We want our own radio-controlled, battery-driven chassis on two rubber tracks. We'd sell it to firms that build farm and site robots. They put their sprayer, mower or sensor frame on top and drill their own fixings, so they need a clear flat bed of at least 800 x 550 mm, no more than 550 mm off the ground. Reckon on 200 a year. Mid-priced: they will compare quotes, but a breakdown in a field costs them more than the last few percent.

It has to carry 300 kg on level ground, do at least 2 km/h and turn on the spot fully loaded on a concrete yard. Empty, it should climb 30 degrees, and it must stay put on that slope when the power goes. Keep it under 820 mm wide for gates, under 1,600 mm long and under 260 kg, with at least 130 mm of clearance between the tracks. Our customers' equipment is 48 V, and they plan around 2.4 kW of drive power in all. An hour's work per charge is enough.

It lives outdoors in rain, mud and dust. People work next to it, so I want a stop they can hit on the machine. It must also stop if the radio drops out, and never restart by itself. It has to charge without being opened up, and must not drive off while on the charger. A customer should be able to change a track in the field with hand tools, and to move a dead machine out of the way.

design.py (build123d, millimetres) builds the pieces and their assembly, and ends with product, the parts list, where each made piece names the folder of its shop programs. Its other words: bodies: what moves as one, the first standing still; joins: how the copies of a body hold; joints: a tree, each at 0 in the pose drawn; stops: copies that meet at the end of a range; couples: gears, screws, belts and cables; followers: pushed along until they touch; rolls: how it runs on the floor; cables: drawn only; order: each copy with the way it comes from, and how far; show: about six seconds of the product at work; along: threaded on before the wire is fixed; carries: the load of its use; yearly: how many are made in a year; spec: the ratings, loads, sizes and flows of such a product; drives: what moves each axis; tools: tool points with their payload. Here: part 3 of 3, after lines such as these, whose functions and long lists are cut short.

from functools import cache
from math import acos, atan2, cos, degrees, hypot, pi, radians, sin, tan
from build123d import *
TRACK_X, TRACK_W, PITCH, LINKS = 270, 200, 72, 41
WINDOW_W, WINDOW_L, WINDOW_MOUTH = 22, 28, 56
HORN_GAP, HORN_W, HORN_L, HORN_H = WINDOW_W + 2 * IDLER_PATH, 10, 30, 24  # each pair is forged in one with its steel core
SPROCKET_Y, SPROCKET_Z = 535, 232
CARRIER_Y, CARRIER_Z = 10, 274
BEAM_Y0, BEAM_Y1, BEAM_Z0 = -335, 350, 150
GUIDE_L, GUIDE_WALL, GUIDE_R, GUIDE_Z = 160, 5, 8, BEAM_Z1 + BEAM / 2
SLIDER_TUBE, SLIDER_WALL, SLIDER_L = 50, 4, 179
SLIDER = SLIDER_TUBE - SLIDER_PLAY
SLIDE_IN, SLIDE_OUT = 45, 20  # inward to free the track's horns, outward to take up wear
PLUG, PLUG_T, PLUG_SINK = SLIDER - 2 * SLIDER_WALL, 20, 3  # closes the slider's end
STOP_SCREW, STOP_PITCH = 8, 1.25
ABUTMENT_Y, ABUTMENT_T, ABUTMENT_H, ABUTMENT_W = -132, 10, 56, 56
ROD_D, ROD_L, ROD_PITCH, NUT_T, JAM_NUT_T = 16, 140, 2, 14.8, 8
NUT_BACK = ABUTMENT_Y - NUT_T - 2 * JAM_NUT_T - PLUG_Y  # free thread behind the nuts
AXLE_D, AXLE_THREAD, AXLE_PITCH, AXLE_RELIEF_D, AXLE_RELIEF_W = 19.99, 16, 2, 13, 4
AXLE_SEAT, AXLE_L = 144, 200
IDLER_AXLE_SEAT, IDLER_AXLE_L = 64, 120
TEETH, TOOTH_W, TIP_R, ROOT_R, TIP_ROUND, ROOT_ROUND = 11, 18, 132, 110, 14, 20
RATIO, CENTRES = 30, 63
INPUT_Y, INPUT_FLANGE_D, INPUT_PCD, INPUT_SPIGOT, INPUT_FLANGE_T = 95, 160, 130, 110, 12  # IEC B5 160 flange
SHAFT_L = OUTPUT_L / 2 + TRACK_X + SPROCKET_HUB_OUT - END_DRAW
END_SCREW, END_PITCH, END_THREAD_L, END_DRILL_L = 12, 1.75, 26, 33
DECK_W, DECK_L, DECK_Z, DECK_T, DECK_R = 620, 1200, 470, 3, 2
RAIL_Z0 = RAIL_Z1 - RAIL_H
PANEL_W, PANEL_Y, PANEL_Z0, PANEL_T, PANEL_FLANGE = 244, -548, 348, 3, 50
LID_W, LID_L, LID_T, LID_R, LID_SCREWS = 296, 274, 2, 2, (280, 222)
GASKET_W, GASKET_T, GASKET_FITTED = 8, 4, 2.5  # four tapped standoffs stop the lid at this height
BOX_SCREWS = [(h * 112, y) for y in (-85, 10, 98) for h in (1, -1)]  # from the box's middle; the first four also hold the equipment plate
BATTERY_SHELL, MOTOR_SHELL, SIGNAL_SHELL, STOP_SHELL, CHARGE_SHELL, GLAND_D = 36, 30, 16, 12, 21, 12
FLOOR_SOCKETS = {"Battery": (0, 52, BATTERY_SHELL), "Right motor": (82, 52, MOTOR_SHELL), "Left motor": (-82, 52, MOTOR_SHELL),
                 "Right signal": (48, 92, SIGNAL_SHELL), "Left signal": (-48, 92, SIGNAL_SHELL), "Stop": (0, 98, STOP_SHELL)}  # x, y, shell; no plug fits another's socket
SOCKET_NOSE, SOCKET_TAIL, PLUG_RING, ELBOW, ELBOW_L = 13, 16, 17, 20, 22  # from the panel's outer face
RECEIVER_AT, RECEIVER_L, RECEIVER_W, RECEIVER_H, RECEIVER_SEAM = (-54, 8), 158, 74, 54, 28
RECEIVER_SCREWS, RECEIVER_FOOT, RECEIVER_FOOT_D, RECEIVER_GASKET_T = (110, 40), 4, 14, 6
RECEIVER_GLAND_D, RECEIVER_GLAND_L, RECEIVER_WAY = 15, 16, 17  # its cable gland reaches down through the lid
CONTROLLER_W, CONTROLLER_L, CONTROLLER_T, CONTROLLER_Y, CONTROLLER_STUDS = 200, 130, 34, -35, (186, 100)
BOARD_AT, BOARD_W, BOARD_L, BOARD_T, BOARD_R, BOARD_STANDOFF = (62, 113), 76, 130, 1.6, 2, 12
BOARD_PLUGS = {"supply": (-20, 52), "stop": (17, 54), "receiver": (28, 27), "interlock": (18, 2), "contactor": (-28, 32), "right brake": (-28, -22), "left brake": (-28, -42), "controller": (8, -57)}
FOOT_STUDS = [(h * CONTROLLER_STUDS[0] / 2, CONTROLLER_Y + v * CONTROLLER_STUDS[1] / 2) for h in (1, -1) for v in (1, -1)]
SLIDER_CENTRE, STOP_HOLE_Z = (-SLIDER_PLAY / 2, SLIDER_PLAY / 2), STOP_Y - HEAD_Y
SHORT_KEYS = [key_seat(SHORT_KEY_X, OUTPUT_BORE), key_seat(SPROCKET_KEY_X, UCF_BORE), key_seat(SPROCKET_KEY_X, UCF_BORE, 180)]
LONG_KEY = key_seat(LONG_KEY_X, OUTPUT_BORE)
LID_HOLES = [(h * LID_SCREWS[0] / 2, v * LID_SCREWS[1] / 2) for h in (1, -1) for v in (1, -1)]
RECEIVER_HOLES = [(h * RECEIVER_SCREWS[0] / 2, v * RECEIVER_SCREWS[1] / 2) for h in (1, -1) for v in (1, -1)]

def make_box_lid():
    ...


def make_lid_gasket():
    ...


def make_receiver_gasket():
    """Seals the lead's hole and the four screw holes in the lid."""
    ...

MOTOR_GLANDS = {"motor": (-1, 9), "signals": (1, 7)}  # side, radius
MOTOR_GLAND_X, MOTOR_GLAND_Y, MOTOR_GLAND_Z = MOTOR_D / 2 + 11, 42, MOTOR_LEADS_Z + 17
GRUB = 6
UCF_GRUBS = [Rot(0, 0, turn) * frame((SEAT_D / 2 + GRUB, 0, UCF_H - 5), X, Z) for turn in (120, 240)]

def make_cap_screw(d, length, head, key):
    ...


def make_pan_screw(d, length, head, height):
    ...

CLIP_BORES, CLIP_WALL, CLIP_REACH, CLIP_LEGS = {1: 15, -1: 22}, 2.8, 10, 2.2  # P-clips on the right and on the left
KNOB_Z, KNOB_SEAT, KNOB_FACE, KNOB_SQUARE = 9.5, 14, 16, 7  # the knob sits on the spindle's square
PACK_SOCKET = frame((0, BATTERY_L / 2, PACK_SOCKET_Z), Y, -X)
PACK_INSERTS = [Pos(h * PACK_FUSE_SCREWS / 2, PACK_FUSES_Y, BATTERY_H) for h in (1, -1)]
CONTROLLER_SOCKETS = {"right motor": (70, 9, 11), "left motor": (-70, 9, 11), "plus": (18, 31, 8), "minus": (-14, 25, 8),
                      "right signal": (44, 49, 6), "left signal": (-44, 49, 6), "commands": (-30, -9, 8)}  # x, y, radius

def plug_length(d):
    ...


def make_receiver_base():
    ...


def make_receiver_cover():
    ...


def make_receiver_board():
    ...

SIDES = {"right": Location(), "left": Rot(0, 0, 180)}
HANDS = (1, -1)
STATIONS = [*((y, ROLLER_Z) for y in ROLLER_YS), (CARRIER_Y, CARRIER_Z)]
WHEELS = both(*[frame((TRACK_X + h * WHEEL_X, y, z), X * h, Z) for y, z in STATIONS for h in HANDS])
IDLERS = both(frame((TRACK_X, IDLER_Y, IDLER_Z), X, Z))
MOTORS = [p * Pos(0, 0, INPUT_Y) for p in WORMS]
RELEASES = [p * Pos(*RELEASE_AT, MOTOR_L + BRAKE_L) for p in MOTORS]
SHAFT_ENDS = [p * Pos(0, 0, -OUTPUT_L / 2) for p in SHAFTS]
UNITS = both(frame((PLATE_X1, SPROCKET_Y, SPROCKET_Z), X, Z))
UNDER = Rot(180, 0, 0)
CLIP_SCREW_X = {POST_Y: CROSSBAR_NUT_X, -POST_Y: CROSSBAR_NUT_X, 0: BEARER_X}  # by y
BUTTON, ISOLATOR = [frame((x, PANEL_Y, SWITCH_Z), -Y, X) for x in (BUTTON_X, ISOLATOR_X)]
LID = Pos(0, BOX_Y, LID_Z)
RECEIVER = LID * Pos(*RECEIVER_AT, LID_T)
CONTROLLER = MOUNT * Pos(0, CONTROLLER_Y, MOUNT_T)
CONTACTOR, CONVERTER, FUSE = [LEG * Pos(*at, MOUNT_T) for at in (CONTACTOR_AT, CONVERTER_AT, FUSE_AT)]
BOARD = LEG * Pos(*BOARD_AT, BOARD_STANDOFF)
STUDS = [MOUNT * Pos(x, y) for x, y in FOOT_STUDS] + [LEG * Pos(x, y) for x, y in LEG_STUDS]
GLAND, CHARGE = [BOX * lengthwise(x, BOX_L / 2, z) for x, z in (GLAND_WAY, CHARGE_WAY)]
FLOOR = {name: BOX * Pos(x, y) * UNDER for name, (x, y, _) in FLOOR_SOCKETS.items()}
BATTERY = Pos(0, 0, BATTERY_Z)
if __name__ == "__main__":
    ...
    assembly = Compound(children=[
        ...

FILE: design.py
        LID * Pos(0, 0, -GASKET_T) * make_lid_gasket(),  # Lid gasket-1
        LID * make_box_lid(),  # Box lid-1
        *[LID * Pos(x, y, LID_T) * make_cap_screw(5, 8, 8.5, 4) for x, y in LID_HOLES],  # Lid screw
        RECEIVER * make_receiver_gasket(),  # Receiver gasket-1
        RECEIVER * make_receiver_base(),  # Receiver base-1
        RECEIVER * Pos(0, 0, 14) * make_receiver_board(),  # Receiver board-1
        RECEIVER * Pos(0, 0, RECEIVER_SEAM) * make_receiver_cover(),  # Receiver cover-1
        *[RECEIVER * Pos(x, y, -LID_T) * UNDER * make_pan_screw(4, 10, 8, 3.1) for x, y in RECEIVER_HOLES],  # Receiver screw
    ])


# ======================================================================== the product
def copies(name, *numbers):
    return [f"{name}-{n}" for n in numbers]


def share(name, each, side):
    """The copies of a piece that belong to side 0 (right) or 1 (left)."""
    return copies(name, *range(side * each + 1, side * each + each + 1))


def every(name, count):
    return share(name, count, 0)


def sided(side, x, y, z):
    return [-x, -y, z] if side else [x, y, z]


def spot(place, x=0, y=0, z=0):
    return [round(v, 2) for v in (place * Pos(x, y, z)).position]


def heading(place, z=1):
    return [round(z * v, 3) + 0 for v in place.z_axis.direction]


def put(names, way=(0, 0, 1), travel=60):
    return {"put": [names] if isinstance(names, str) else names, "from": list(way), "travel": travel}


def thread(male, d, pitch, start, end):
    return {"male": male, "d": d, "pitch": pitch, "from": list(start), "to": list(end)}


def made(name, material="mild steel S235", finish="gloss black paint", **more):
    return {name: {"folder": name.lower().replace(" ", "_"), "material": material, "finish": finish, **more}}


def unit(title, parts, **threads):
    """The parts of one bought unit: name, material, finish, grams."""
    return {name: {"bought": title, "material": material, "finish": finish, "grams": grams, **({"threads": threads[name]} if name in threads else {})} for name, material, finish, grams in parts}


def flange_bolt(name, d, length, grams, finish="zinc steel"):
    pitch = {6: 1, 8: 1.25, 10: 1.5}[d]
    return unit(f"serrated hex flange bolt M{d} x {length}, class 8.8, zinc plated, DIN 6921", [(name, "steel, class 8.8", finish, grams)], **{name: [thread(True, d, pitch, (0, 0, -2 * pitch), (0, 0, -length))]})


def flange_nut(name, d, pitch, grams):
    return unit(f"serrated flange nut M{d}, class 8, zinc plated, DIN 6923", [(name, "steel, class 8", "zinc steel", grams)], **{name: [thread(False, d, pitch, (0, 0, 0), (0, 0, d))]})


def connector(kind, d, contacts, grams):
    """A panel socket with its nut and its plug; the grams are those of these three."""
    names = (f"{kind} socket", f"{kind} socket nut", f"{kind} plug")
    spans = ([(True, -10, 0), (True, 3, SOCKET_NOSE)], [(False, 0, 4)], [(False, 4, SOCKET_NOSE)])
    return unit(f"keyed bulkhead connector, shell {d}, {contacts}, with cable gland, IP67", [(name, "PA6-GF30 V0", "black plastic", g) for name, g in zip(names, grams)],
                **{name: [thread(male, d, 1, (0, 0, a), (0, 0, b)) for male, a, b in span] for name, span in zip(names, spans)})


def axle_threads(seat, length):
    return [thread(True, AXLE_THREAD, AXLE_PITCH, (0, 0, h * (seat / 2 + AXLE_RELIEF_W)), (0, 0, h * length / 2)) for h in HANDS]


STEELWORK = ["Track beam", "Beam cap", "Guide tube", "Abutment", "Gusset", "Roller bracket", "Carrier bracket", "Axle spacer", "Deck post", "Post plate", "Fork head", "Fork arm", "Battery strap", "Rail cap"]
LOADED_STEELWORK = ["Cross member", "Beam end", "Bearing plate", "Reducer bracket", "Drive tie", "Battery tray", "Side rail", "Front rail", "Crossbar", "Deck bearer", "Deck plate"]
SHEETWORK = ["Switch panel", "Box body", "Box front wall", "Box rear wall", "Box lid"]
BEARING_STEEL = ("bearing steel 100Cr6", "bright steel")
REDUCER_PARTS = [("Reducer housing", "aluminium A380", "silver aluminium", 2000), ("Reducer side cover", "aluminium A380", "silver aluminium", 330), ("Reducer flange", "aluminium A380", "silver aluminium", 560),
                 ("Reducer end cap", "rubber NBR", "#3a3230 rubber", 30),
                 ("Winding cover", "mild steel S235", "black paint", 105), ("Winding plug", "rubber NBR", "black rubber", 3), ("Worm", "case-hardening steel 16MnCr5, hardened and ground", "bright steel", 720),
                 ("Worm wheel", "tin bronze on an iron hub", "bronze", 2000), ("Output bearing", *BEARING_STEEL, 240), ("Output seal", "rubber NBR", "black rubber", 22),
                 ("Worm tail bearing", *BEARING_STEEL, 130), ("Worm input bearing", *BEARING_STEEL, 150), ("Input seal", "rubber NBR", "black rubber", 15)]

MOTOR_PARTS = [("Motor case", "aluminium 6063-T6", "black paint", 1450), ("Motor stator", "electrical steel and copper", "copper", 3300), ("Motor rotor", "steel with NdFeB magnets", "bright steel", 2000),
               ("Motor front bearing", *BEARING_STEEL, 105), ("Motor rear bearing", *BEARING_STEEL, 65), ("Hall board", "FR4", "green plastic", 15),
               ("Brake magnet", "mild steel S235", "zinc steel", 1350), ("Brake disc", "aluminium with linings", "dark grey plastic", 145), ("Brake cover", "aluminium", "black paint", 140),
               ("Brake lever", "mild steel S235", "zinc steel", 27)]
UCF_PARTS = [("Bearing unit housing", "cast iron", "black paint", 790), ("Bearing unit outer ring", *BEARING_STEEL, 170), ("Bearing unit inner ring", *BEARING_STEEL, 140)]
STOP_PARTS = [("Stop button body", "PA6", "black plastic", 14), ("Stop button head", "PA6", "#e03848 plastic", 14), ("Stop button nut", "PA6", "grey plastic", 4), ("Stop button contacts", "PA6", "grey plastic", 28)]
RECEIVER_PARTS = [("Receiver base", "PA6-GF30", "black plastic", 160), ("Receiver board", "FR4", "green plastic", 150), ("Receiver cover", "PA6-GF30", "#dc5048 plastic", 110)]

PIECES = {
    **{k: v for name in STEELWORK for k, v in made(name).items()},
    **{k: v for name in LOADED_STEELWORK for k, v in made(name, "structural steel S355").items()},
    **{k: v for name in SHEETWORK for k, v in made(name, "steel DC01").items()},
    **made("Fork slider", threads=[thread(False, STOP_SCREW, STOP_PITCH, (SLIDER / 2, 0, STOP_HOLE_Z), (SLIDER / 2 - SLIDER_WALL, 0, STOP_HOLE_Z))]),
    **made("Fork plug", threads=[thread(False, ROD_D, ROD_PITCH, (0, 0, PLUG_T), (0, 0, 0))]),
    **made("Roller wheel", "ductile iron", "black paint"), **made("Idler", "ductile iron", "black paint"), **made("Sprocket", "ductile iron", "black paint"),
    **made("Roller axle", "steel C45", "zinc steel", threads=axle_threads(AXLE_SEAT, AXLE_L)),
    **made("Idler axle", "steel C45", "zinc steel", threads=axle_threads(IDLER_AXLE_SEAT, IDLER_AXLE_L)),
    **made("Drive shaft", "alloy steel 42CrMo4", "zinc steel", threads=[thread(False, END_SCREW, END_PITCH, (0, 0, SHAFT_L), (0, 0, SHAFT_L - END_THREAD_L))]),
    **made("Seal sleeve", "stainless steel 420", "stainless steel"), **made("End washer", "steel C45", "zinc steel"),
    **made("Equipment plate", "aluminium 5052-H32", "aluminium"), **made("Interface board", "FR4", "green plastic"),
    **{k: v for name in ("Lid gasket", "Receiver gasket", "Battery pad") for k, v in made(name, "foam", "black foam").items()},  # soft closed-cell EPDM
    "Track": {"bought": f"rubber track {TRACK_W} x {PITCH} x {LINKS}, endless belt with steel cores and cords, horns {HORN_GAP} apart, windows {WINDOW_W} wide", "material": "rubber NR", "finish": "black rubber", "grams": 23000, "flexible": True},
    **unit("worm gearbox reducer NMRV 063, 30:1, hollow output 25, input 19, worm extended at its tail to a 12 mm hexagon under a plugged cover, oil filled", REDUCER_PARTS,
           **{"Reducer flange": [thread(False, 8, 1.25, spot(Rot(0, 0, a), INPUT_PCD / 2, 0, INPUT_Y), spot(Rot(0, 0, a), INPUT_PCD / 2, 0, INPUT_Y - INPUT_FLANGE_T)) for a in range(45, 360, 90)]}),
    **unit("brushless motor 48 V 1200 W 1500 rpm 7.6 N m, with Hall sensors and 24 V spring-applied brake 8 N m with hand release, IP54", MOTOR_PARTS),
    **unit("UCF206 square flange bearing unit with sealed insert, bore 30", UCF_PARTS,
           **{"Bearing unit inner ring": [thread(False, GRUB, 1, spot(g, z=-1.6), spot(g, z=-GRUB)) for g in UCF_GRUBS]}), "Grub screw": {"bought": f"ISO4026 M{GRUB}x{GRUB}"},
    "Bearing outer ring": {"bought": "BEARING 6204"}, "Bearing inner ring": {"bought": "BEARING 6204"},
    "Circlip": {"bought": "bore circlip DIN 472 47 x 1.75, groove 49.5 x 1.85", "material": "spring steel", "finish": "blackened spring steel", "grams": 6.5, "flexible": True},
    **unit("rotary shaft seal 30 x 40 x 7, type AS with dust lip, nbr", [("Wheel seal", "rubber NBR", "black rubber", 8)]),
    **unit("rotary shaft seal 30 x 47 x 7, type AS with dust lip, nbr", [("Outer seal", "rubber NBR", "black rubber", 13)]),
    **unit("parallel key DIN6885 A 8 x 7 x 70, steel C45", [("Long key", "steel C45", "bright steel", 30)]),
    **unit("parallel key DIN6885 A 8 x 7 x 50, steel C45", [("Shaft key", "steel C45", "bright steel", 21)]),
    **unit("parallel key DIN6885 A 6 x 6 x 32, steel C45", [("Motor key", "steel C45", "bright steel", 8.7)]),
    "Tension rod": {"bought": f"ROD M16x{ROD_L}"}, "Tension nut": {"bought": "ISO4032 M16"}, "Jam nut": {"bought": "ISO4035 M16"}, "Stop screw": {"bought": "ISO4762 M8x10"},
    "Axle washer": {"bought": "ISO7089 M16", "finish": "dark grey zinc"}, "Axle nut": {"bought": "ISO7040 M16", "finish": "dark grey zinc"},
    "Motor screw": {"bought": "ISO4762 M8x20"}, "Reducer nut": {"bought": "ISO7040 M8"}, "End screw": {"bought": "ISO4762 M12x30"},
    **flange_bolt("Reducer bolt", 8, 25, 18.7), **flange_bolt("Post bolt", 8, 20, 17), **flange_bolt("Bearing unit bolt", 10, 35, 36), **flange_bolt("Deck screw", 6, 16, 8.2, "black zinc"),
    **flange_bolt("Fitting screw", 6, 16, 8.2), **flange_bolt("Strap screw", 6, 16, 8.2), **flange_bolt("Box screw", 6, 12, 7.4),
    **flange_nut("Post nut", 8, 1.25, 7.9), **flange_nut("Bearing unit nut", 10, 1.5, 13),
    **{name: {"bought": "blind rivet nut M6, flush countersunk head, sheet 1-3.5, steel", "material": "zinc steel", "finish": "zinc steel", "grams": 3.4, "set": True,
              "threads": [thread(False, 6, 1, (0, 0, -4), (0, 0, -11))]} for name in ("Deck rivet nut", "Chassis rivet nut")},
    **unit(f"rubber-lined cable clip, bore {CLIP_BORES[1]}, band 15, M6", [("Signal clip", "zinc steel", "zinc steel", 13)]),
    **unit(f"rubber-lined cable clip, bore {CLIP_BORES[-1]}, band 15, M6", [("Power clip", "zinc steel", "zinc steel", 17)]),
    "Deck clinch nut": {"bought": "CLINCH M6"}, "Lid standoff": {"bought": "STANDOFF M5x4"}, "Stud": {"bought": "STUD M5x15"}, "Stud nut": {"bought": "ISO7040 M5"},
    "Standoff": {"bought": f"STANDOFF M3x{BOARD_STANDOFF}"}, "Board screw": {"bought": "ISO7045 M3x8"}, "Receiver screw": {"bought": "ISO7045 M4x10"},
    "Lid screw": {"bought": "ISO4762 M5x8", "finish": "black zinc"},
    **unit("LiFePO4 battery pack 48 V 30 Ah, 120 A peak, sealed IP65, with protection board, thermistor, handle and socket", [("Battery", "ABS V0", "#23303f plastic", 13500)],
           Battery=[thread(True, BATTERY_SHELL, 1, spot(PACK_SOCKET, z=3), spot(PACK_SOCKET, z=SOCKET_NOSE)), *[thread(False, 4, 0.7, spot(p), spot(p, z=-9)) for p in PACK_INSERTS]]),
    **unit("bolt-down fuse 100 A 58 V and charging fuse 15 A 58 V in a covered holder", [("Main fuse", "PA6-GF30 V0", "black plastic", 110)]), "Fuse screw": {"bought": "ISO7045 M4x10"},
    **unit(f"keyed cable plug, shell {BATTERY_SHELL}, 2 poles 150 A and 1 pole 20 A, with cable gland, IP67", [("Pack plug", "PA6-GF30 V0", "black plastic", 110)],
           **{"Pack plug": [thread(False, BATTERY_SHELL, 1, (0, 0, 4), (0, 0, SOCKET_NOSE))]}),
    **unit("blade fuse 5 A 58 V in a covered holder", [("Control fuse", "PA6-GF30 V0", "black plastic", 18)]),
    **unit("two-channel brushless motor controller 48 V, 2 x 30 A, 60 A peak, Hall inputs, PWM speed and reverse inputs", [("Controller", "aluminium", "aluminium", 1300)]),
    **unit("sealed DC contactor 48 V 150 A with precharge resistor, coil 24 V 6 W", [("Contactor", "PA6-GF30 V0", "black plastic", 380)]),
    **unit("DC-DC converter 48 V to 24 V 5 A, potted", [("Converter", "aluminium", "aluminium", 200)]),
    **unit("emergency stop button for a 3 mm panel, hole 22.3, head 40, twist release, 2 NC contacts 10 A in a sealing boot, IP65", STOP_PARTS,
           **{"Stop button body": [thread(True, 22, 1.5, (0, 0, -13), (0, 0, -0.5))], "Stop button nut": [thread(False, 22, 1.5, (0, 0, -PANEL_T - 6), (0, 0, -PANEL_T))]}),
    **unit("battery isolator switch 48 V 150 A, quarter turn with detents, IP65", [("Isolator body", "PA6-GF30 V0", "black plastic", 120), ("Isolator spindle", "PA6-GF30 V0", "black plastic", 30),
                                                                               ("Isolator knob", "PA6", "black plastic", 14), ("Isolator nut", "PA6", "black plastic", 3)],
           **{"Isolator body": [thread(True, 22, 1.5, (0, 0, -2), (0, 0, 9))], "Isolator nut": [thread(False, 22, 1.5, (0, 0, 0), (0, 0, 5))],
              "Isolator spindle": [thread(False, 3, 0.5, (0, 0, KNOB_SEAT), (0, 0, KNOB_SEAT - 9))]}), "Knob screw": {"bought": "ISO7045 M3x8"},
    **connector("Battery", BATTERY_SHELL, "2 poles 150 A and 1 pole 20 A", (70, 4, 110)),
    **connector("Right motor", MOTOR_SHELL, "key A, 3 poles 80 A", (45, 3, 70)), **connector("Left motor", MOTOR_SHELL, "key B, 3 poles 80 A", (45, 3, 70)),
    **connector("Right signal", SIGNAL_SHELL, "key A, 7 poles 5 A", (8, 1.5, 13)), **connector("Left signal", SIGNAL_SHELL, "key B, 7 poles 5 A", (8, 1.5, 13)),
    **connector("Stop", STOP_SHELL, "4 poles 5 A", (4, 1, 7)),
    **connector("Charge", CHARGE_SHELL, "angled, 2 touch-proof poles 30 A and a pilot contact", (15, 2, 9)),
    **unit("elbow cable gland M12 with lock nut, IP67", [("Interlock gland", "PA6", "black plastic", 6), ("Interlock gland nut", "PA6", "black plastic", 1)],
           **{"Interlock gland": [thread(True, GLAND_D, 1.5, (0, 0, -10), (0, 0, 0))], "Interlock gland nut": [thread(False, GLAND_D, 1.5, (0, 0, 0), (0, 0, 4))]}),
    **unit("industrial radio receiver 24 V, two proportional PWM outputs with reverse, enable and start relays 8 A, lead in a cable gland, IP65", RECEIVER_PARTS,
           **{"Receiver base": [thread(False, 4, 0.7, (x, y, 0), (x, y, 10)) for x, y in RECEIVER_HOLES]}),
}

# Stop, end, motor, grub, lid, receiver and board screws go in with threadlocker, which is not listed as a join
BODIES, JOINS, JOINTS, COUPLES, FOLLOWERS, STOPS, DRIVES = {"chassis": []}, [], [], [], [], [], []
WELDING, RUNNING_GEAR = [put(every("Cross member", 2)), put("Battery tray-1")], []


def join(how, first, *others):
    JOINS.extend([first, other, how] for other in others)


def hinge(name, on, moves, at, axis, **more):
    JOINTS.append({"name": name, "type": "hinge", "on": on, "moves": moves, "at": at, "axis": axis, **more})


def wheel_group(n, wheel, place):
    """Wheel number n with its bearings, circlip, seals and sleeves: its steps, and what turns with it. It is filled with grease between the seals."""
    out, back = heading(place), heading(place, -1)
    outer, inner, sleeves = [copies(name, 2 * n - 1, 2 * n) for name in ("Bearing outer ring", "Bearing inner ring", "Seal sleeve")]
    seals = [f"Wheel seal-{n}", f"Outer seal-{n}"]
    join("press", wheel, *outer, *seals)
    steps = [put(wheel), *[put(list(rings), out) for rings in zip(outer, inner)], put(f"Circlip-{n}", out, 20),
             *[put(copy, way, 20) for pair in (seals, sleeves) for copy, way in zip(pair, (back, out))]]
    return steps, [wheel, *outer, f"Circlip-{n}", *seals]


FORWARD_SPIN = [-1, 0, 0]
for s, side in enumerate(SIDES):
    one = lambda name: f"{name}-{s + 1}"
    way = lambda x, y, z: sided(s, x, y, z)
    beam, cross, track = one("Track beam"), one("Cross member"), one("Track")

    # MIG fillet welds throughout; each weldment is painted whole, after welding
    join("weld", beam, *every("Cross member", 2), one("Beam end"), one("Beam cap"), one("Guide tube"), one("Abutment"), *share("Gusset", 2, s), *share("Roller bracket", 6, s), *share("Carrier bracket", 2, s))
    join("weld", cross, "Battery tray-1", one("Reducer bracket"), one("Bearing plate"), *copies("Deck post", *((1, 4), (2, 3))[s]))
    join("weld", one("Bearing plate"), one("Beam end"), one("Drive tie"))
    join("weld", one("Reducer bracket"), one("Drive tie"))
    join("weld", one("Abutment"), *share("Gusset", 2, s))
    WELDING.append(put(beam, way(1, 0, 0)))
    brackets = share("Roller bracket", 6, s) + share("Carrier bracket", 2, s)
    for spacer, outer, inner in zip(share("Axle spacer", len(STATIONS), s), brackets[::2], brackets[1::2]):  # tacked together on a dummy axle
        join("weld", spacer, outer, inner)
        WELDING += [{"group": f"brackets on {spacer}", "steps": [put(spacer), put(outer, way(1, 0, 0), 20), put(inner, way(-1, 0, 0), 20)]}, put(f"@brackets on {spacer}", (0, 0, 1 if "Carrier" in outer else -1))]
    WELDING += [put(one("Abutment")), put(share("Gusset", 2, s)), put(one("Guide tube")), put(one("Beam end"), way(0, 1, 0)), put(one("Beam cap"), way(0, -1, 0)), put(one("Reducer bracket"))]

    # Drive: motor, worm, wheel, shaft, sprocket
    reducer = [c for name, *_ in REDUCER_PARTS for c in share(name, 2 if name.startswith("Output") else 1, s)]
    motor, keys = [one(name) for name, *_ in MOTOR_PARTS], [*share("Shaft key", 3, s), one("Long key")]
    key_steps = [put(key, heading(SHAFT_ENDS[s] * seat), 15) for key, seat in zip(keys, [*SHORT_KEYS, LONG_KEY])]
    BODIES[f"{side} sprocket"] = [*map(one, ("Drive shaft", "Worm wheel", "Sprocket", "End washer", "End screw", "Bearing unit inner ring")), *keys, *share("Grub screw", 2, s)]
    BODIES[f"{side} rotor"] = [one("Worm"), one("Motor rotor"), one("Motor key"), one("Brake disc")]
    hinge(f"{side} track", "chassis", f"{side} sprocket", way(TRACK_X, SPROCKET_Y, SPROCKET_Z), FORWARD_SPIN)
    hinge(f"{side} motor", "chassis", f"{side} rotor", spot(MOTORS[s]), [0, 1, 0])
    BODIES[f"{side} brake lever"] = [one("Brake lever")]
    hinge(f"{side} brake release", "chassis", f"{side} brake lever", spot(RELEASES[s]), heading(RELEASES[s]), range=[0, 90], holds_by=[one("Brake lever"), one("Brake cover")])
    COUPLES.append({"follows": f"{side} motor", "drive": f"{side} track", "ratio": RATIO, "between": [one("Worm"), one("Worm wheel")], "unit": True})
    # 7.6 N m x 30 x 0.75 is 170 N m at 30 A, and twice that at 60 A; the controller allows the reducer's 160 for good and 300 for seconds.
    # From rest the worm passes only about 0.5, which is 230 N m at 60 A: with the full 300 kg on dry concrete (210 N m) it steers best while rolling
    DRIVES.append({"joint": f"{side} track", "by": [one("Motor stator"), one("Motor rotor")], "rated": 160, "peak": 300, "speed": 300, "brake": True})
    RUNNING_GEAR += [
        {"group": f"{side} motor", "steps": [put(motor), put(one("Motor key"), travel=15)]},
        {"group": f"{side} drive", "steps": [put(reducer), put(f"@{side} motor", way(0, -1, 0)), put(share("Motor screw", 4, s), way(0, -1, 0), 25)]},
        put(f"@{side} drive", travel=250), {"put": share("Reducer nut", 4, s)[:2], "from": [-1, 0, 0] if s == 0 else [1, 0, 0], "travel": 20},
        {"put": share("Reducer nut", 4, s)[2:], "from": [1, 0, 0] if s == 0 else [-1, 0, 0], "travel": 20}, put(share("Reducer bolt", 4, s), (0, 0, -1), 30),
        {"group": f"{side} shaft", "steps": [put(one("Drive shaft")), key_steps[0], key_steps[3]]}, put(f"@{side} shaft", way(1, 0, 0), 280),
        put([one(name) for name, *_ in UCF_PARTS], way(1, 0, 0), 110), put(share("Bearing unit bolt", 4, s), way(1, 0, 0), 45), put(share("Bearing unit nut", 4, s), way(-1, 0, 0), 20),
        *key_steps[1:3], put(one("Sprocket"), way(1, 0, 0), 70), put(one("End washer"), way(1, 0, 0), 20), put(one("End screw"), way(1, 0, 0), 35),
        # The end screw takes 80 N m; then the bolts of reducer and bearing unit are tightened with the shaft turning freely, and last the grub screws
        *[put(grub, heading(UNITS[s] * g), 8) for grub, g in zip(share("Grub screw", 2, s), UCF_GRUBS)]]

for s, side in enumerate(SIDES):
    one = lambda name: f"{name}-{s + 1}"
    way = lambda x, y, z: sided(s, x, y, z)
    WELDING += [put(share("Deck post", 2, s)), put(share("Post plate", 2, s))]

    # Bottom and carrier rollers: two wheels on each dead axle. All axle nuts take 100 N m, which is 120 MPa on the sleeves' faces
    for k, (y, z) in enumerate(STATIONS):
        station = s * len(STATIONS) + k + 1
        RUNNING_GEAR.append(put(f"Roller axle-{station}", way(1, 0, 0), 130))
        for n, hand in ((2 * station - 1, "outer"), (2 * station, "inner")):
            name, place = f"{side} {hand} {'carrier' if z == CARRIER_Z else f'roller {k + 1}'}", WHEELS[n - 1]
            steps, BODIES[name] = wheel_group(n, f"Roller wheel-{n}", place)
            hinge(name, "chassis", name, spot(place), FORWARD_SPIN)
            COUPLES.append({"follows": name, "drive": f"{side} track", "between": [f"Roller wheel-{n}", one("Sprocket")], "belt": one("Track")})
            RUNNING_GEAR += [{"group": name, "steps": steps}, put(f"@{name}", heading(place), 85), put(f"Axle washer-{n}", heading(place), 30), put(f"Axle nut-{n}", heading(place), 30)]

    # Idler in its sliding fork; the nuts on the rod bear on the abutment and set the tension
    n, ends = len(WHEELS) + s + 1, (len(WHEELS) + 2 * s + 1, len(WHEELS) + 2 * s + 2)
    steps, BODIES[f"{side} idler"] = wheel_group(n, one("Idler"), IDLERS[s])
    join("weld", one("Fork head"), one("Fork slider"), *share("Fork arm", 2, s))
    join("weld", one("Fork slider"), one("Fork plug"))
    BODIES[f"{side} fork"] = [*map(one, ("Fork head", "Fork slider", "Fork plug", "Tension rod", "Jam nut", "Stop screw", "Idler axle")), *share("Fork arm", 2, s),
                              *copies("Bearing inner ring", 2 * n - 1, 2 * n), *copies("Seal sleeve", 2 * n - 1, 2 * n), *copies("Axle washer", *ends), *copies("Axle nut", *ends)]
    BODIES[f"{side} adjuster"] = [one("Tension nut"), f"Jam nut-{s + 3}"]
    JOINTS.append({"name": f"{side} tension", "type": "slide", "on": "chassis", "moves": f"{side} fork", "at": way(TRACK_X, BEAM_Y0, GUIDE_Z), "axis": way(0, -1, 0), "range": [-SLIDE_IN, SLIDE_OUT]})
    JOINTS.append({"name": f"{side} adjuster", "type": "screw", "on": f"{side} fork", "moves": f"{side} adjuster", "at": way(TRACK_X, ABUTMENT_Y, GUIDE_Z), "axis": way(0, 1, 0), "pitch": ROD_PITCH,
                   "range": [-NUT_BACK * 360 / ROD_PITCH, SLIDE_OUT * 360 / ROD_PITCH], "holds_by": BODIES[f"{side} adjuster"]})
    hinge(f"{side} idler", f"{side} fork", f"{side} idler", spot(IDLERS[s]), FORWARD_SPIN)
    FOLLOWERS.append({"joint": f"{side} tension", "between": [one("Tension nut"), one("Abutment")], "toward": -1})  # the track's pull keeps the nut on the abutment
    COUPLES.append({"follows": f"{side} idler", "drive": f"{side} track", "between": [one("Idler"), one("Sprocket")], "belt": one("Track")})
    STOPS += [{"joint": f"{side} tension", "at": at, "between": [one("Stop screw"), one("Guide tube")]} for at in (-SLIDE_IN, SLIDE_OUT)]
    STOPS.append({"joint": f"{side} adjuster", "at": -NUT_BACK * 360 / ROD_PITCH, "between": [f"Jam nut-{s + 3}", one("Jam nut")]})
    RUNNING_GEAR += [
        {"group": f"{side} idler", "steps": steps},
        {"group": f"{side} fork", "steps": [put(one("Fork slider")), put(one("Fork plug"), way(0, 1, 0), 30), put(one("Fork head"), way(0, -1, 0)), put(share("Fork arm", 2, s), way(0, -1, 0)),
                                           put(one("Tension rod"), way(0, 1, 0), 30), put(one("Jam nut"), way(0, 1, 0), 160), put(f"Jam nut-{s + 3}", way(0, 1, 0), 110), put(one("Tension nut"), way(0, 1, 0), 100),
                                           put(f"@{side} idler", way(0, -1, 0), 160), put(one("Idler axle"), way(1, 0, 0), 110),
                                           *[put(f"{name}-{e}", way(h, 0, 0), 30) for e, h in zip(ends, HANDS) for name in ("Axle washer", "Axle nut")]]},
        put(f"@{side} fork", way(0, -1, 0), 330), put(one("Stop screw"), way(-1, 0, 0), 20)]

WELDING += [put(every("Bearing plate", 2)), put(every("Drive tie", 2), travel=120)]
for n in range(1, 5):
    join("weld", f"Deck post-{n}", f"Post plate-{n}")
for bar in ("Front rail-1", *every("Crossbar", 3)):
    join("weld", bar, *every("Side rail", 2))
for bearer in every("Deck bearer", 2):
    join("weld", bearer, *every("Crossbar", 2))
join("weld", "Side rail-1", *copies("Rail cap", 1, 4))
join("weld", "Side rail-2", *copies("Rail cap", 2, 3))
join("weld", "Crossbar-1", *copies("Post plate", 5, 8))
join("weld", "Crossbar-2", *copies("Post plate", 6, 7))
join("weld", "Box body-1", "Box front wall-1", "Box rear wall-1")  # TIG seams, closed up to the flanges and ground flush
RIVETED = [*["Side rail-1"] * 3, *["Side rail-2"] * 3, *["Front rail-1"] * 2, *copies("Crossbar", 1, 1, 2, 2), *every("Deck bearer", 2), *copies("Crossbar", 3, 3)]
for n, holder in enumerate(RIVETED, 1):
    join("crimp", holder, f"Deck rivet nut-{n}")
join("crimp", "Cross member-1", *copies("Chassis rivet nut", 1, 2))
join("crimp", "Cross member-2", *copies("Chassis rivet nut", 3, 4))
join("press", "Deck plate-1", *every("Deck clinch nut", len(BOX_SCREWS)))
join("press", "Box body-1", *every("Lid standoff", 4))
join("press", "Equipment plate-1", *every("Stud", len(STUDS)), *every("Standoff", 6))
join("glue", "Box lid-1", "Lid gasket-1", "Receiver gasket-1")  # self-adhesive foam
join("glue", "Battery tray-1", *every("Battery pad", 2))

BODIES.update({"stop button": ["Stop button head-1"], "isolator knob": ["Isolator spindle-1", "Isolator knob-1", "Knob screw-1"]})
JOINTS.append({"name": "stop button", "type": "slide", "on": "chassis", "moves": "stop button", "at": spot(BUTTON), "axis": [0, 1, 0], "range": [0, 5], "holds_by": ["Stop button head-1", "Stop button body-1"]})
hinge("isolator", "chassis", "isolator knob", spot(ISOLATOR), [0, 1, 0], range=[-90, 0], holds_by=["Isolator spindle-1", "Isolator body-1"])

DOWNWARD, FRONT, REAR = (0, 0, -1), (0, 1, 0), (0, -1, 0)
LEG_STUD_NUMBERS = range(len(FOOT_STUDS) + 1, len(STUDS) + 1)
ORDER = [
    *WELDING, put(every("Chassis rivet nut", 4), travel=20), *RUNNING_GEAR,
    # A track is an endless moulding. With the fork drawn right in it has 86 mm of slack, which lets its horns over the idler; it is laid round the wheels
    {"put": every("Track", 2), "in_place": "wound"},
    {"group": "deck frame", "steps": [
        put(["Front rail-1", *every("Crossbar", 3)]), put(every("Deck bearer", 2)), put("Side rail-1", (1, 0, 0)), put("Side rail-2", (-1, 0, 0)), put(copies("Rail cap", 1, 2), FRONT), put(copies("Rail cap", 3, 4), REAR),
        put(copies("Post plate", 5, 6, 7, 8), DOWNWARD), put(every("Deck rivet nut", 8), travel=20), put(share("Deck rivet nut", 8, 1), DOWNWARD, 20),
        put([*every("Signal clip", 3), *every("Power clip", 3), "Switch panel-1"], DOWNWARD), put(every("Fitting screw", 8), DOWNWARD, 25),
        put(["Stop button body-1", "Stop button head-1"], REAR, 30), put("Stop button nut-1", FRONT, 20), put("Stop button contacts-1", FRONT, 20),
        put(["Isolator body-1", "Isolator spindle-1"], FRONT, 30), put("Isolator nut-1", REAR, 20), put("Isolator knob-1", REAR, 30), put("Knob screw-1", REAR, 25)]},
    put("@deck frame", travel=100), put(every("Post bolt", 8), travel=30), put(every("Post nut", 8), DOWNWARD, 20),
    # The battery goes in and comes out from above, by its handle, with the deck plate off and the machine on its tracks
    {"group": "battery", "steps": [put("Battery-1"), put("Main fuse-1"), put(every("Fuse screw", 2), travel=20)]},
    put(every("Battery pad", 2), travel=320), put("@battery", travel=320), put(every("Battery strap", 2), travel=280), put(every("Strap screw", 4), travel=25),
    {"put": ["Pack plug-1"], "path": [[0, 15, 0], [0, 0, 120]]},
    {"group": "deck", "steps": [put("Deck plate-1"), put(every("Deck clinch nut", len(BOX_SCREWS)), DOWNWARD, 10)]},
    put("@deck"), put(every("Deck screw", 8), travel=25),
    {"group": "box", "steps": [
        put("Box body-1"), put("Box front wall-1", FRONT), put("Box rear wall-1", REAR), put(every("Lid standoff", 4), DOWNWARD, 10),
        put([f"{kind} socket-1" for kind in FLOOR], DOWNWARD, 25), put([f"{kind} socket nut-1" for kind in FLOOR], travel=25)]},
    put("@box"),
    {"group": "electrics", "steps": [
        put("Equipment plate-1"), put(every("Stud", 4), DOWNWARD, 20), put([*copies("Stud", *LEG_STUD_NUMBERS), *every("Standoff", 6)], REAR, 20),
        put("Controller-1", travel=30), put(every("Stud nut", 4), travel=15), put(["Contactor-1", "Converter-1", "Control fuse-1", "Interface board-1"], FRONT, 30),
        put([*copies("Stud nut", *LEG_STUD_NUMBERS), *every("Board screw", 6)], FRONT, 15)]},
    put("@electrics", travel=210), put(every("Box screw", len(BOX_SCREWS)), travel=20),
    put(["Interlock gland-1", "Charge socket-1"], FRONT, 40), put(["Interlock gland nut-1", "Charge socket nut-1"], REAR, 25), put("Charge plug-1", FRONT, 15),
    *[{"put": [f"{kind} plug-1"], "path": [[0, 0, -55], [0, 150, 0]]} for kind in FLOOR],  # from the front, over the reducer
    {"group": "lid", "steps": [put("Box lid-1"), put("Lid gasket-1", DOWNWARD, 10), put("Receiver gasket-1", travel=10), put([f"{name}-1" for name, *_ in RECEIVER_PARTS]), put(every("Receiver screw", 4), DOWNWARD, 15)]},
    put("@lid"), put(every("Lid screw", 4), travel=20)]


def cable(d, colour, *points):
    """Each point is a place, or a place and the way in which the cable runs there."""
    return {"d": d, "finish": f"{colour} rubber", "through": [["chassis", list(p[0]), list(p[1])] if len(p) == 2 else ["chassis", list(p)] for p in points]}


UPWARD = (0, 0, 1)


def clips(hand, ys, dx, dz):
    """Through the clips at ys, in that order; dx and dz are the cable's place in the bore."""
    r, way = CLIP_BORES[hand] / 2, 1 if ys[-1] > ys[0] else -1
    return [((hand * (CLIP_SCREW_X[y] + CLIP_REACH + r) + dx, y + way * dy, RAIL_Z0 - CLIP_WALL - r + dz), (0, way, 0)) for y in ys for dy in (-9, 9)]


def under_box(kind, dx=0, dy=0):
    return spot(FLOOR[kind], dx, -dy, plug_length(FLOOR_SOCKETS[kind][2])), UPWARD


def in_box(kind, dx=0, dy=0):
    return spot(FLOOR[kind], dx, -dy, -SOCKET_TAIL), UPWARD


def gland(s, name):
    hand = MOTOR_GLANDS[name][0]
    return spot(MOTORS[s], MOTOR_GLAND_X, hand * MOTOR_GLAND_Y, MOTOR_GLAND_Z), sided(s, -hand, 0, 0)


def socket(name):
    return spot(CONTROLLER, *CONTROLLER_SOCKETS[name][:2], CONTROLLER_T + 8), DOWNWARD


def plug(name, dx=0):
    return [(spot(BOARD * Pos(dx, 0), *BOARD_PLUGS[name], z), REAR) for z in (20, BOARD_T)]


def pack(dx, dz):
    return spot(BATTERY * PACK_SOCKET, -dx, dz, plug_length(BATTERY_SHELL)), FRONT


CONTACTOR_IN, CONTACTOR_OUT = [spot(CONTACTOR, x, 0, 72) for x in (-12, 12)]
CLIP_YS, LEFT, RIGHT = sorted(CLIP_SCREW_X), (-1, 0, 0), (1, 0, 0)
# Rails
#   48 V, 60 A steady, 120 A peak: pack's 100 A fuse - pack plug - isolator - battery plug (150 A) - contactor - controller, on 16 mm2 leads; minus returns through both plugs.
#   48 V, 10 A charging: charge socket - third pole of both plugs - 15 A fuse in the pack, on 2.5 mm2; the isolator is off meanwhile.
#   24 V, 5 A: battery side of the contactor - 5 A control fuse beside it - converter - interface board, 4 A fuse.
#   5 V, 0.1 A: controller - Hall sensors.
# Loads and inputs
#   Each motor: its controller channel (30 A, 60 A peak), 3 x 6 mm2, through its own 80 A plug.
#   Its Hall sensors: that channel's socket, on 5 x 0.25 mm2 of the motor's screened signal cable.
#   Its brake (24 V, 1.04 A): the board's brake switch, released by the controller's run output, on 2 x 0.75 mm2 of that cable.
#   Contactor coil (24 V, 0.25 A) and both brakes: fed through the stop button's first contact, the receiver's enable relay and the board's start relay.
#   Stop button, 4 x 0.75 mm2: its second contact breaks their return and that of the speed commands, so that no one stuck contact or short in the lead takes the stop away.
#   Start relay: pulls in only on the transmitter's start key and then holds itself; its coil runs through the interlock lead and the charge socket's pilot contact.
#   Receiver: 24 V from the board; each track's speed (PWM, creep to full) and reverse reach the controller through the board's optocouplers.
# Six plugs free the box, and the deck plate lifts off with it.
# Lugs, the plugs on board and controller, and cable ties are left out
CABLES = [
    # Under the deck
    cable(8, "red", pack(-8, 0), ((-10, 215, 384), (0, 1, 0.25)), ((-44, 250, 398), (-1, 0, 0.15)), *clips(-1, CLIP_YS[::-1], 6.9, 0), ((-55, -380, 392), (0.1, -1, -0.1)), (spot(ISOLATOR, 13, 0, -PANEL_T - 50), REAR)),
    cable(8, "red", (spot(ISOLATOR, -13, 0, -PANEL_T - 50), FRONT), ((-84, -300, 410), FRONT), *clips(-1, CLIP_YS, 1.5, 6.7), ((-60, 330, 420), (0.3, 1, 0)), ((-20, 430, 398), (0.4, 0.9, -0.3)), ((-8, 477, 387), FRONT), under_box("Battery", -8)),
    cable(8, "black", pack(8, 0), ((8, 270, 392), FRONT), ((8, 477, 387), FRONT), under_box("Battery", 8)),
    cable(4, "red", pack(0, 9), ((0, 270, 402), FRONT), ((0, 478, 397), FRONT), under_box("Battery", 0, -9)),
    cable(12, "orange", gland(0, "motor"), ((82, 316, 366), FRONT), ((82, 467, 376), FRONT), under_box("Right motor")),
    cable(12, "orange", gland(1, "motor"), ((-86, -240, 390), (-0.15, 0.85, 0.5)), *clips(-1, CLIP_YS, -3.4, -3.4), ((-84, 467, 377), FRONT), under_box("Left motor")),
    cable(8, "grey", gland(0, "signals"), ((-70, 302, 364), FRONT), ((-20, 365, 368), (0.8, 0.6, 0)), ((46, 440, 385), (0.1, 1, 0.2)), ((48, 518, 404), FRONT), under_box("Right signal")),
    cable(8, "grey", gland(1, "signals"), *clips(1, CLIP_YS, 0, -3.4), ((50, 330, 425), (-0.4, 0.9, 0.1)), ((-10, 420, 430), (-0.6, 0.8, 0)), ((-48, 518, 404), FRONT), under_box("Left signal")),
    cable(6, "black", (spot(BUTTON, 0, 10, -59), FRONT), ((78, -300, 412), FRONT), *clips(1, CLIP_YS, 0, 4.2), ((72, 330, 432), (-0.15, 1, 0)), ((30, 500, 414), (-0.1, 1, -0.1)), ((16, 540, 412), (-0.7, 0.7, 0.1)), under_box("Stop")),
    # On the box's front, behind the deck's edge
    cable(4, "black", (spot(GLAND, -ELBOW_L, 0, ELBOW), RIGHT), ((121, 595, 630), DOWNWARD), ((102, 595, 555), (-0.3, 0, -1)), (spot(CHARGE, -ELBOW_L, 0, ELBOW), LEFT)),
    # In the box
    cable(8, "red", in_box("Battery", 8), ((14, 505, 550), (0.2, -0.05, 1)), ((55, 460, 616), (0.35, -0.85, 0.35)), (CONTACTOR_IN, REAR)),
    cable(8, "red", (CONTACTOR_OUT, FRONT), ((28, 449, 590), (-0.2, 0.1, -1)), socket("plus")),
    cable(8, "black", in_box("Battery", -8), ((-8, 507, 516), UPWARD), ((-11, 476, 547), REAR), socket("minus")),
    *[cable(12, "orange", in_box(f"{side.title()} motor"), ((h * 82, 507, 516), UPWARD), ((h * 76, 468, 556), REAR), socket(f"{side} motor")) for side, h in zip(SIDES, HANDS)],
    *[cable(5, "grey", in_box(f"{side.title()} signal", dy=-3), ((h * 46, 500, 540), REAR), socket(f"{side} signal")) for side, h in zip(SIDES, HANDS)],
    cable(4, "black", in_box("Right signal", -2, 3), ((30, 540, 560), (-0.5, -0.3, 0.7)), ((-28, 470, 580), (-0.2, -1, 0)), *plug("right brake")),
    cable(4, "black", in_box("Left signal", 0, 3), ((-44, 500, 556), REAR), *plug("left brake")),
    cable(6, "black", in_box("Stop"), ((-15, 545, 570), (-0.3, -0.3, 0.9)), ((-76, 450, 634), (-0.2, -1, 0.1)), *plug("stop")),
    cable(7, "black", (spot(RECEIVER, z=14), DOWNWARD), (spot(RECEIVER, z=RECEIVER_FOOT - RECEIVER_GLAND_L), DOWNWARD), ((-56, 490, 630), FRONT), ((-84, 520, 622), LEFT), ((-110, 485, 616), REAR), *plug("receiver")),
    cable(3, "black", (spot(GLAND, z=-SOCKET_TAIL), REAR), ((20, 520, 620), (-0.8, -0.5, -0.2)), ((-68, 440, 598), (-0.5, -0.85, -0.1)), *plug("interlock", 1.5)),
    cable(3, "black", (spot(CHARGE, 0, 5, -SOCKET_TAIL), REAR), ((35, 525, 590), (-0.5, -0.4, 0.7)), ((-60, 440, 592), (-0.5, -0.85, -0.1)), *plug("interlock", -1.5)),
    cable(5, "grey", (socket("commands")[0], UPWARD), ((-47, 409, 537), LEFT), *plug("controller")),
    cable(4, "black", (spot(CONVERTER, 28, 20, 18), LEFT), ((6, 382, 586), (0, 0.8, 0.6)), ((-16, 408, 628), (-0.7, 0, 0.7)), *plug("supply")),
    cable(4, "black", (spot(CONTACTOR, 24, 0, 45), LEFT), ((-14, 394, 620), LEFT), *plug("contactor")),
    cable(3, "red", (spot(CONTACTOR, -12, 8, 68), UPWARD), ((30, 408, 655), LEFT), (spot(FUSE, 0, 10, 26), REAR)),
    cable(3, "red", (spot(FUSE, 0, -10, 26), FRONT), ((-6, 385, 588), DOWNWARD), (spot(CONVERTER, 28, 0, 20), RIGHT)),
    cable(3, "black", (socket("minus")[0], UPWARD), ((-6, 410, 538), REAR), (spot(CONVERTER, 28, -20, 18), RIGHT)),
    cable(4, "red", in_box("Battery", 0, 9), ((20, 522, 520), (0.8, 0.2, 0.4)), (spot(CHARGE, 0, -5, -SOCKET_TAIL), FRONT)),
    cable(4, "black", in_box("Battery", -8), ((15, 525, 530), (0.8, 0.3, 0.3)), (spot(CHARGE, 5, 0, -SOCKET_TAIL), FRONT)),
]

TRACK_PER_TURN = TEETH * PITCH
product = {
    "name": "Rubber-tracked robot chassis", "yearly": 200,
    "pieces": PIECES, "bodies": BODIES, "joins": JOINS, "joints": JOINTS, "stops": STOPS, "couples": COUPLES, "followers": FOLLOWERS, "drives": DRIVES, "cables": CABLES, "order": ORDER,
    "rolls": {"along": [0, 1, 0], "wheels": []},
    "tools": [{"on": "Deck plate-1", "at": [0, -100, DECK_Z], "payload_kg": 300}],
    "carries": [{"on": ["Deck plate-1"], "newtons": 2950}],
    "show": [{"move": {"roll": TRACK_PER_TURN * turns, "right track": 360 * turns, "left track": 360 * turns}, "seconds": 2.6} for turns in (1, 0)]
    + [{"move": {"stop button": 5}, "seconds": 0.8}],
    "spec": {"size": [1380, 740, 724], "grams": 230000, "volts": 48, "watts": 2400, "loads": [{"joint": f"{side} track", "newton_metres": 160} for side in SIDES]},
}
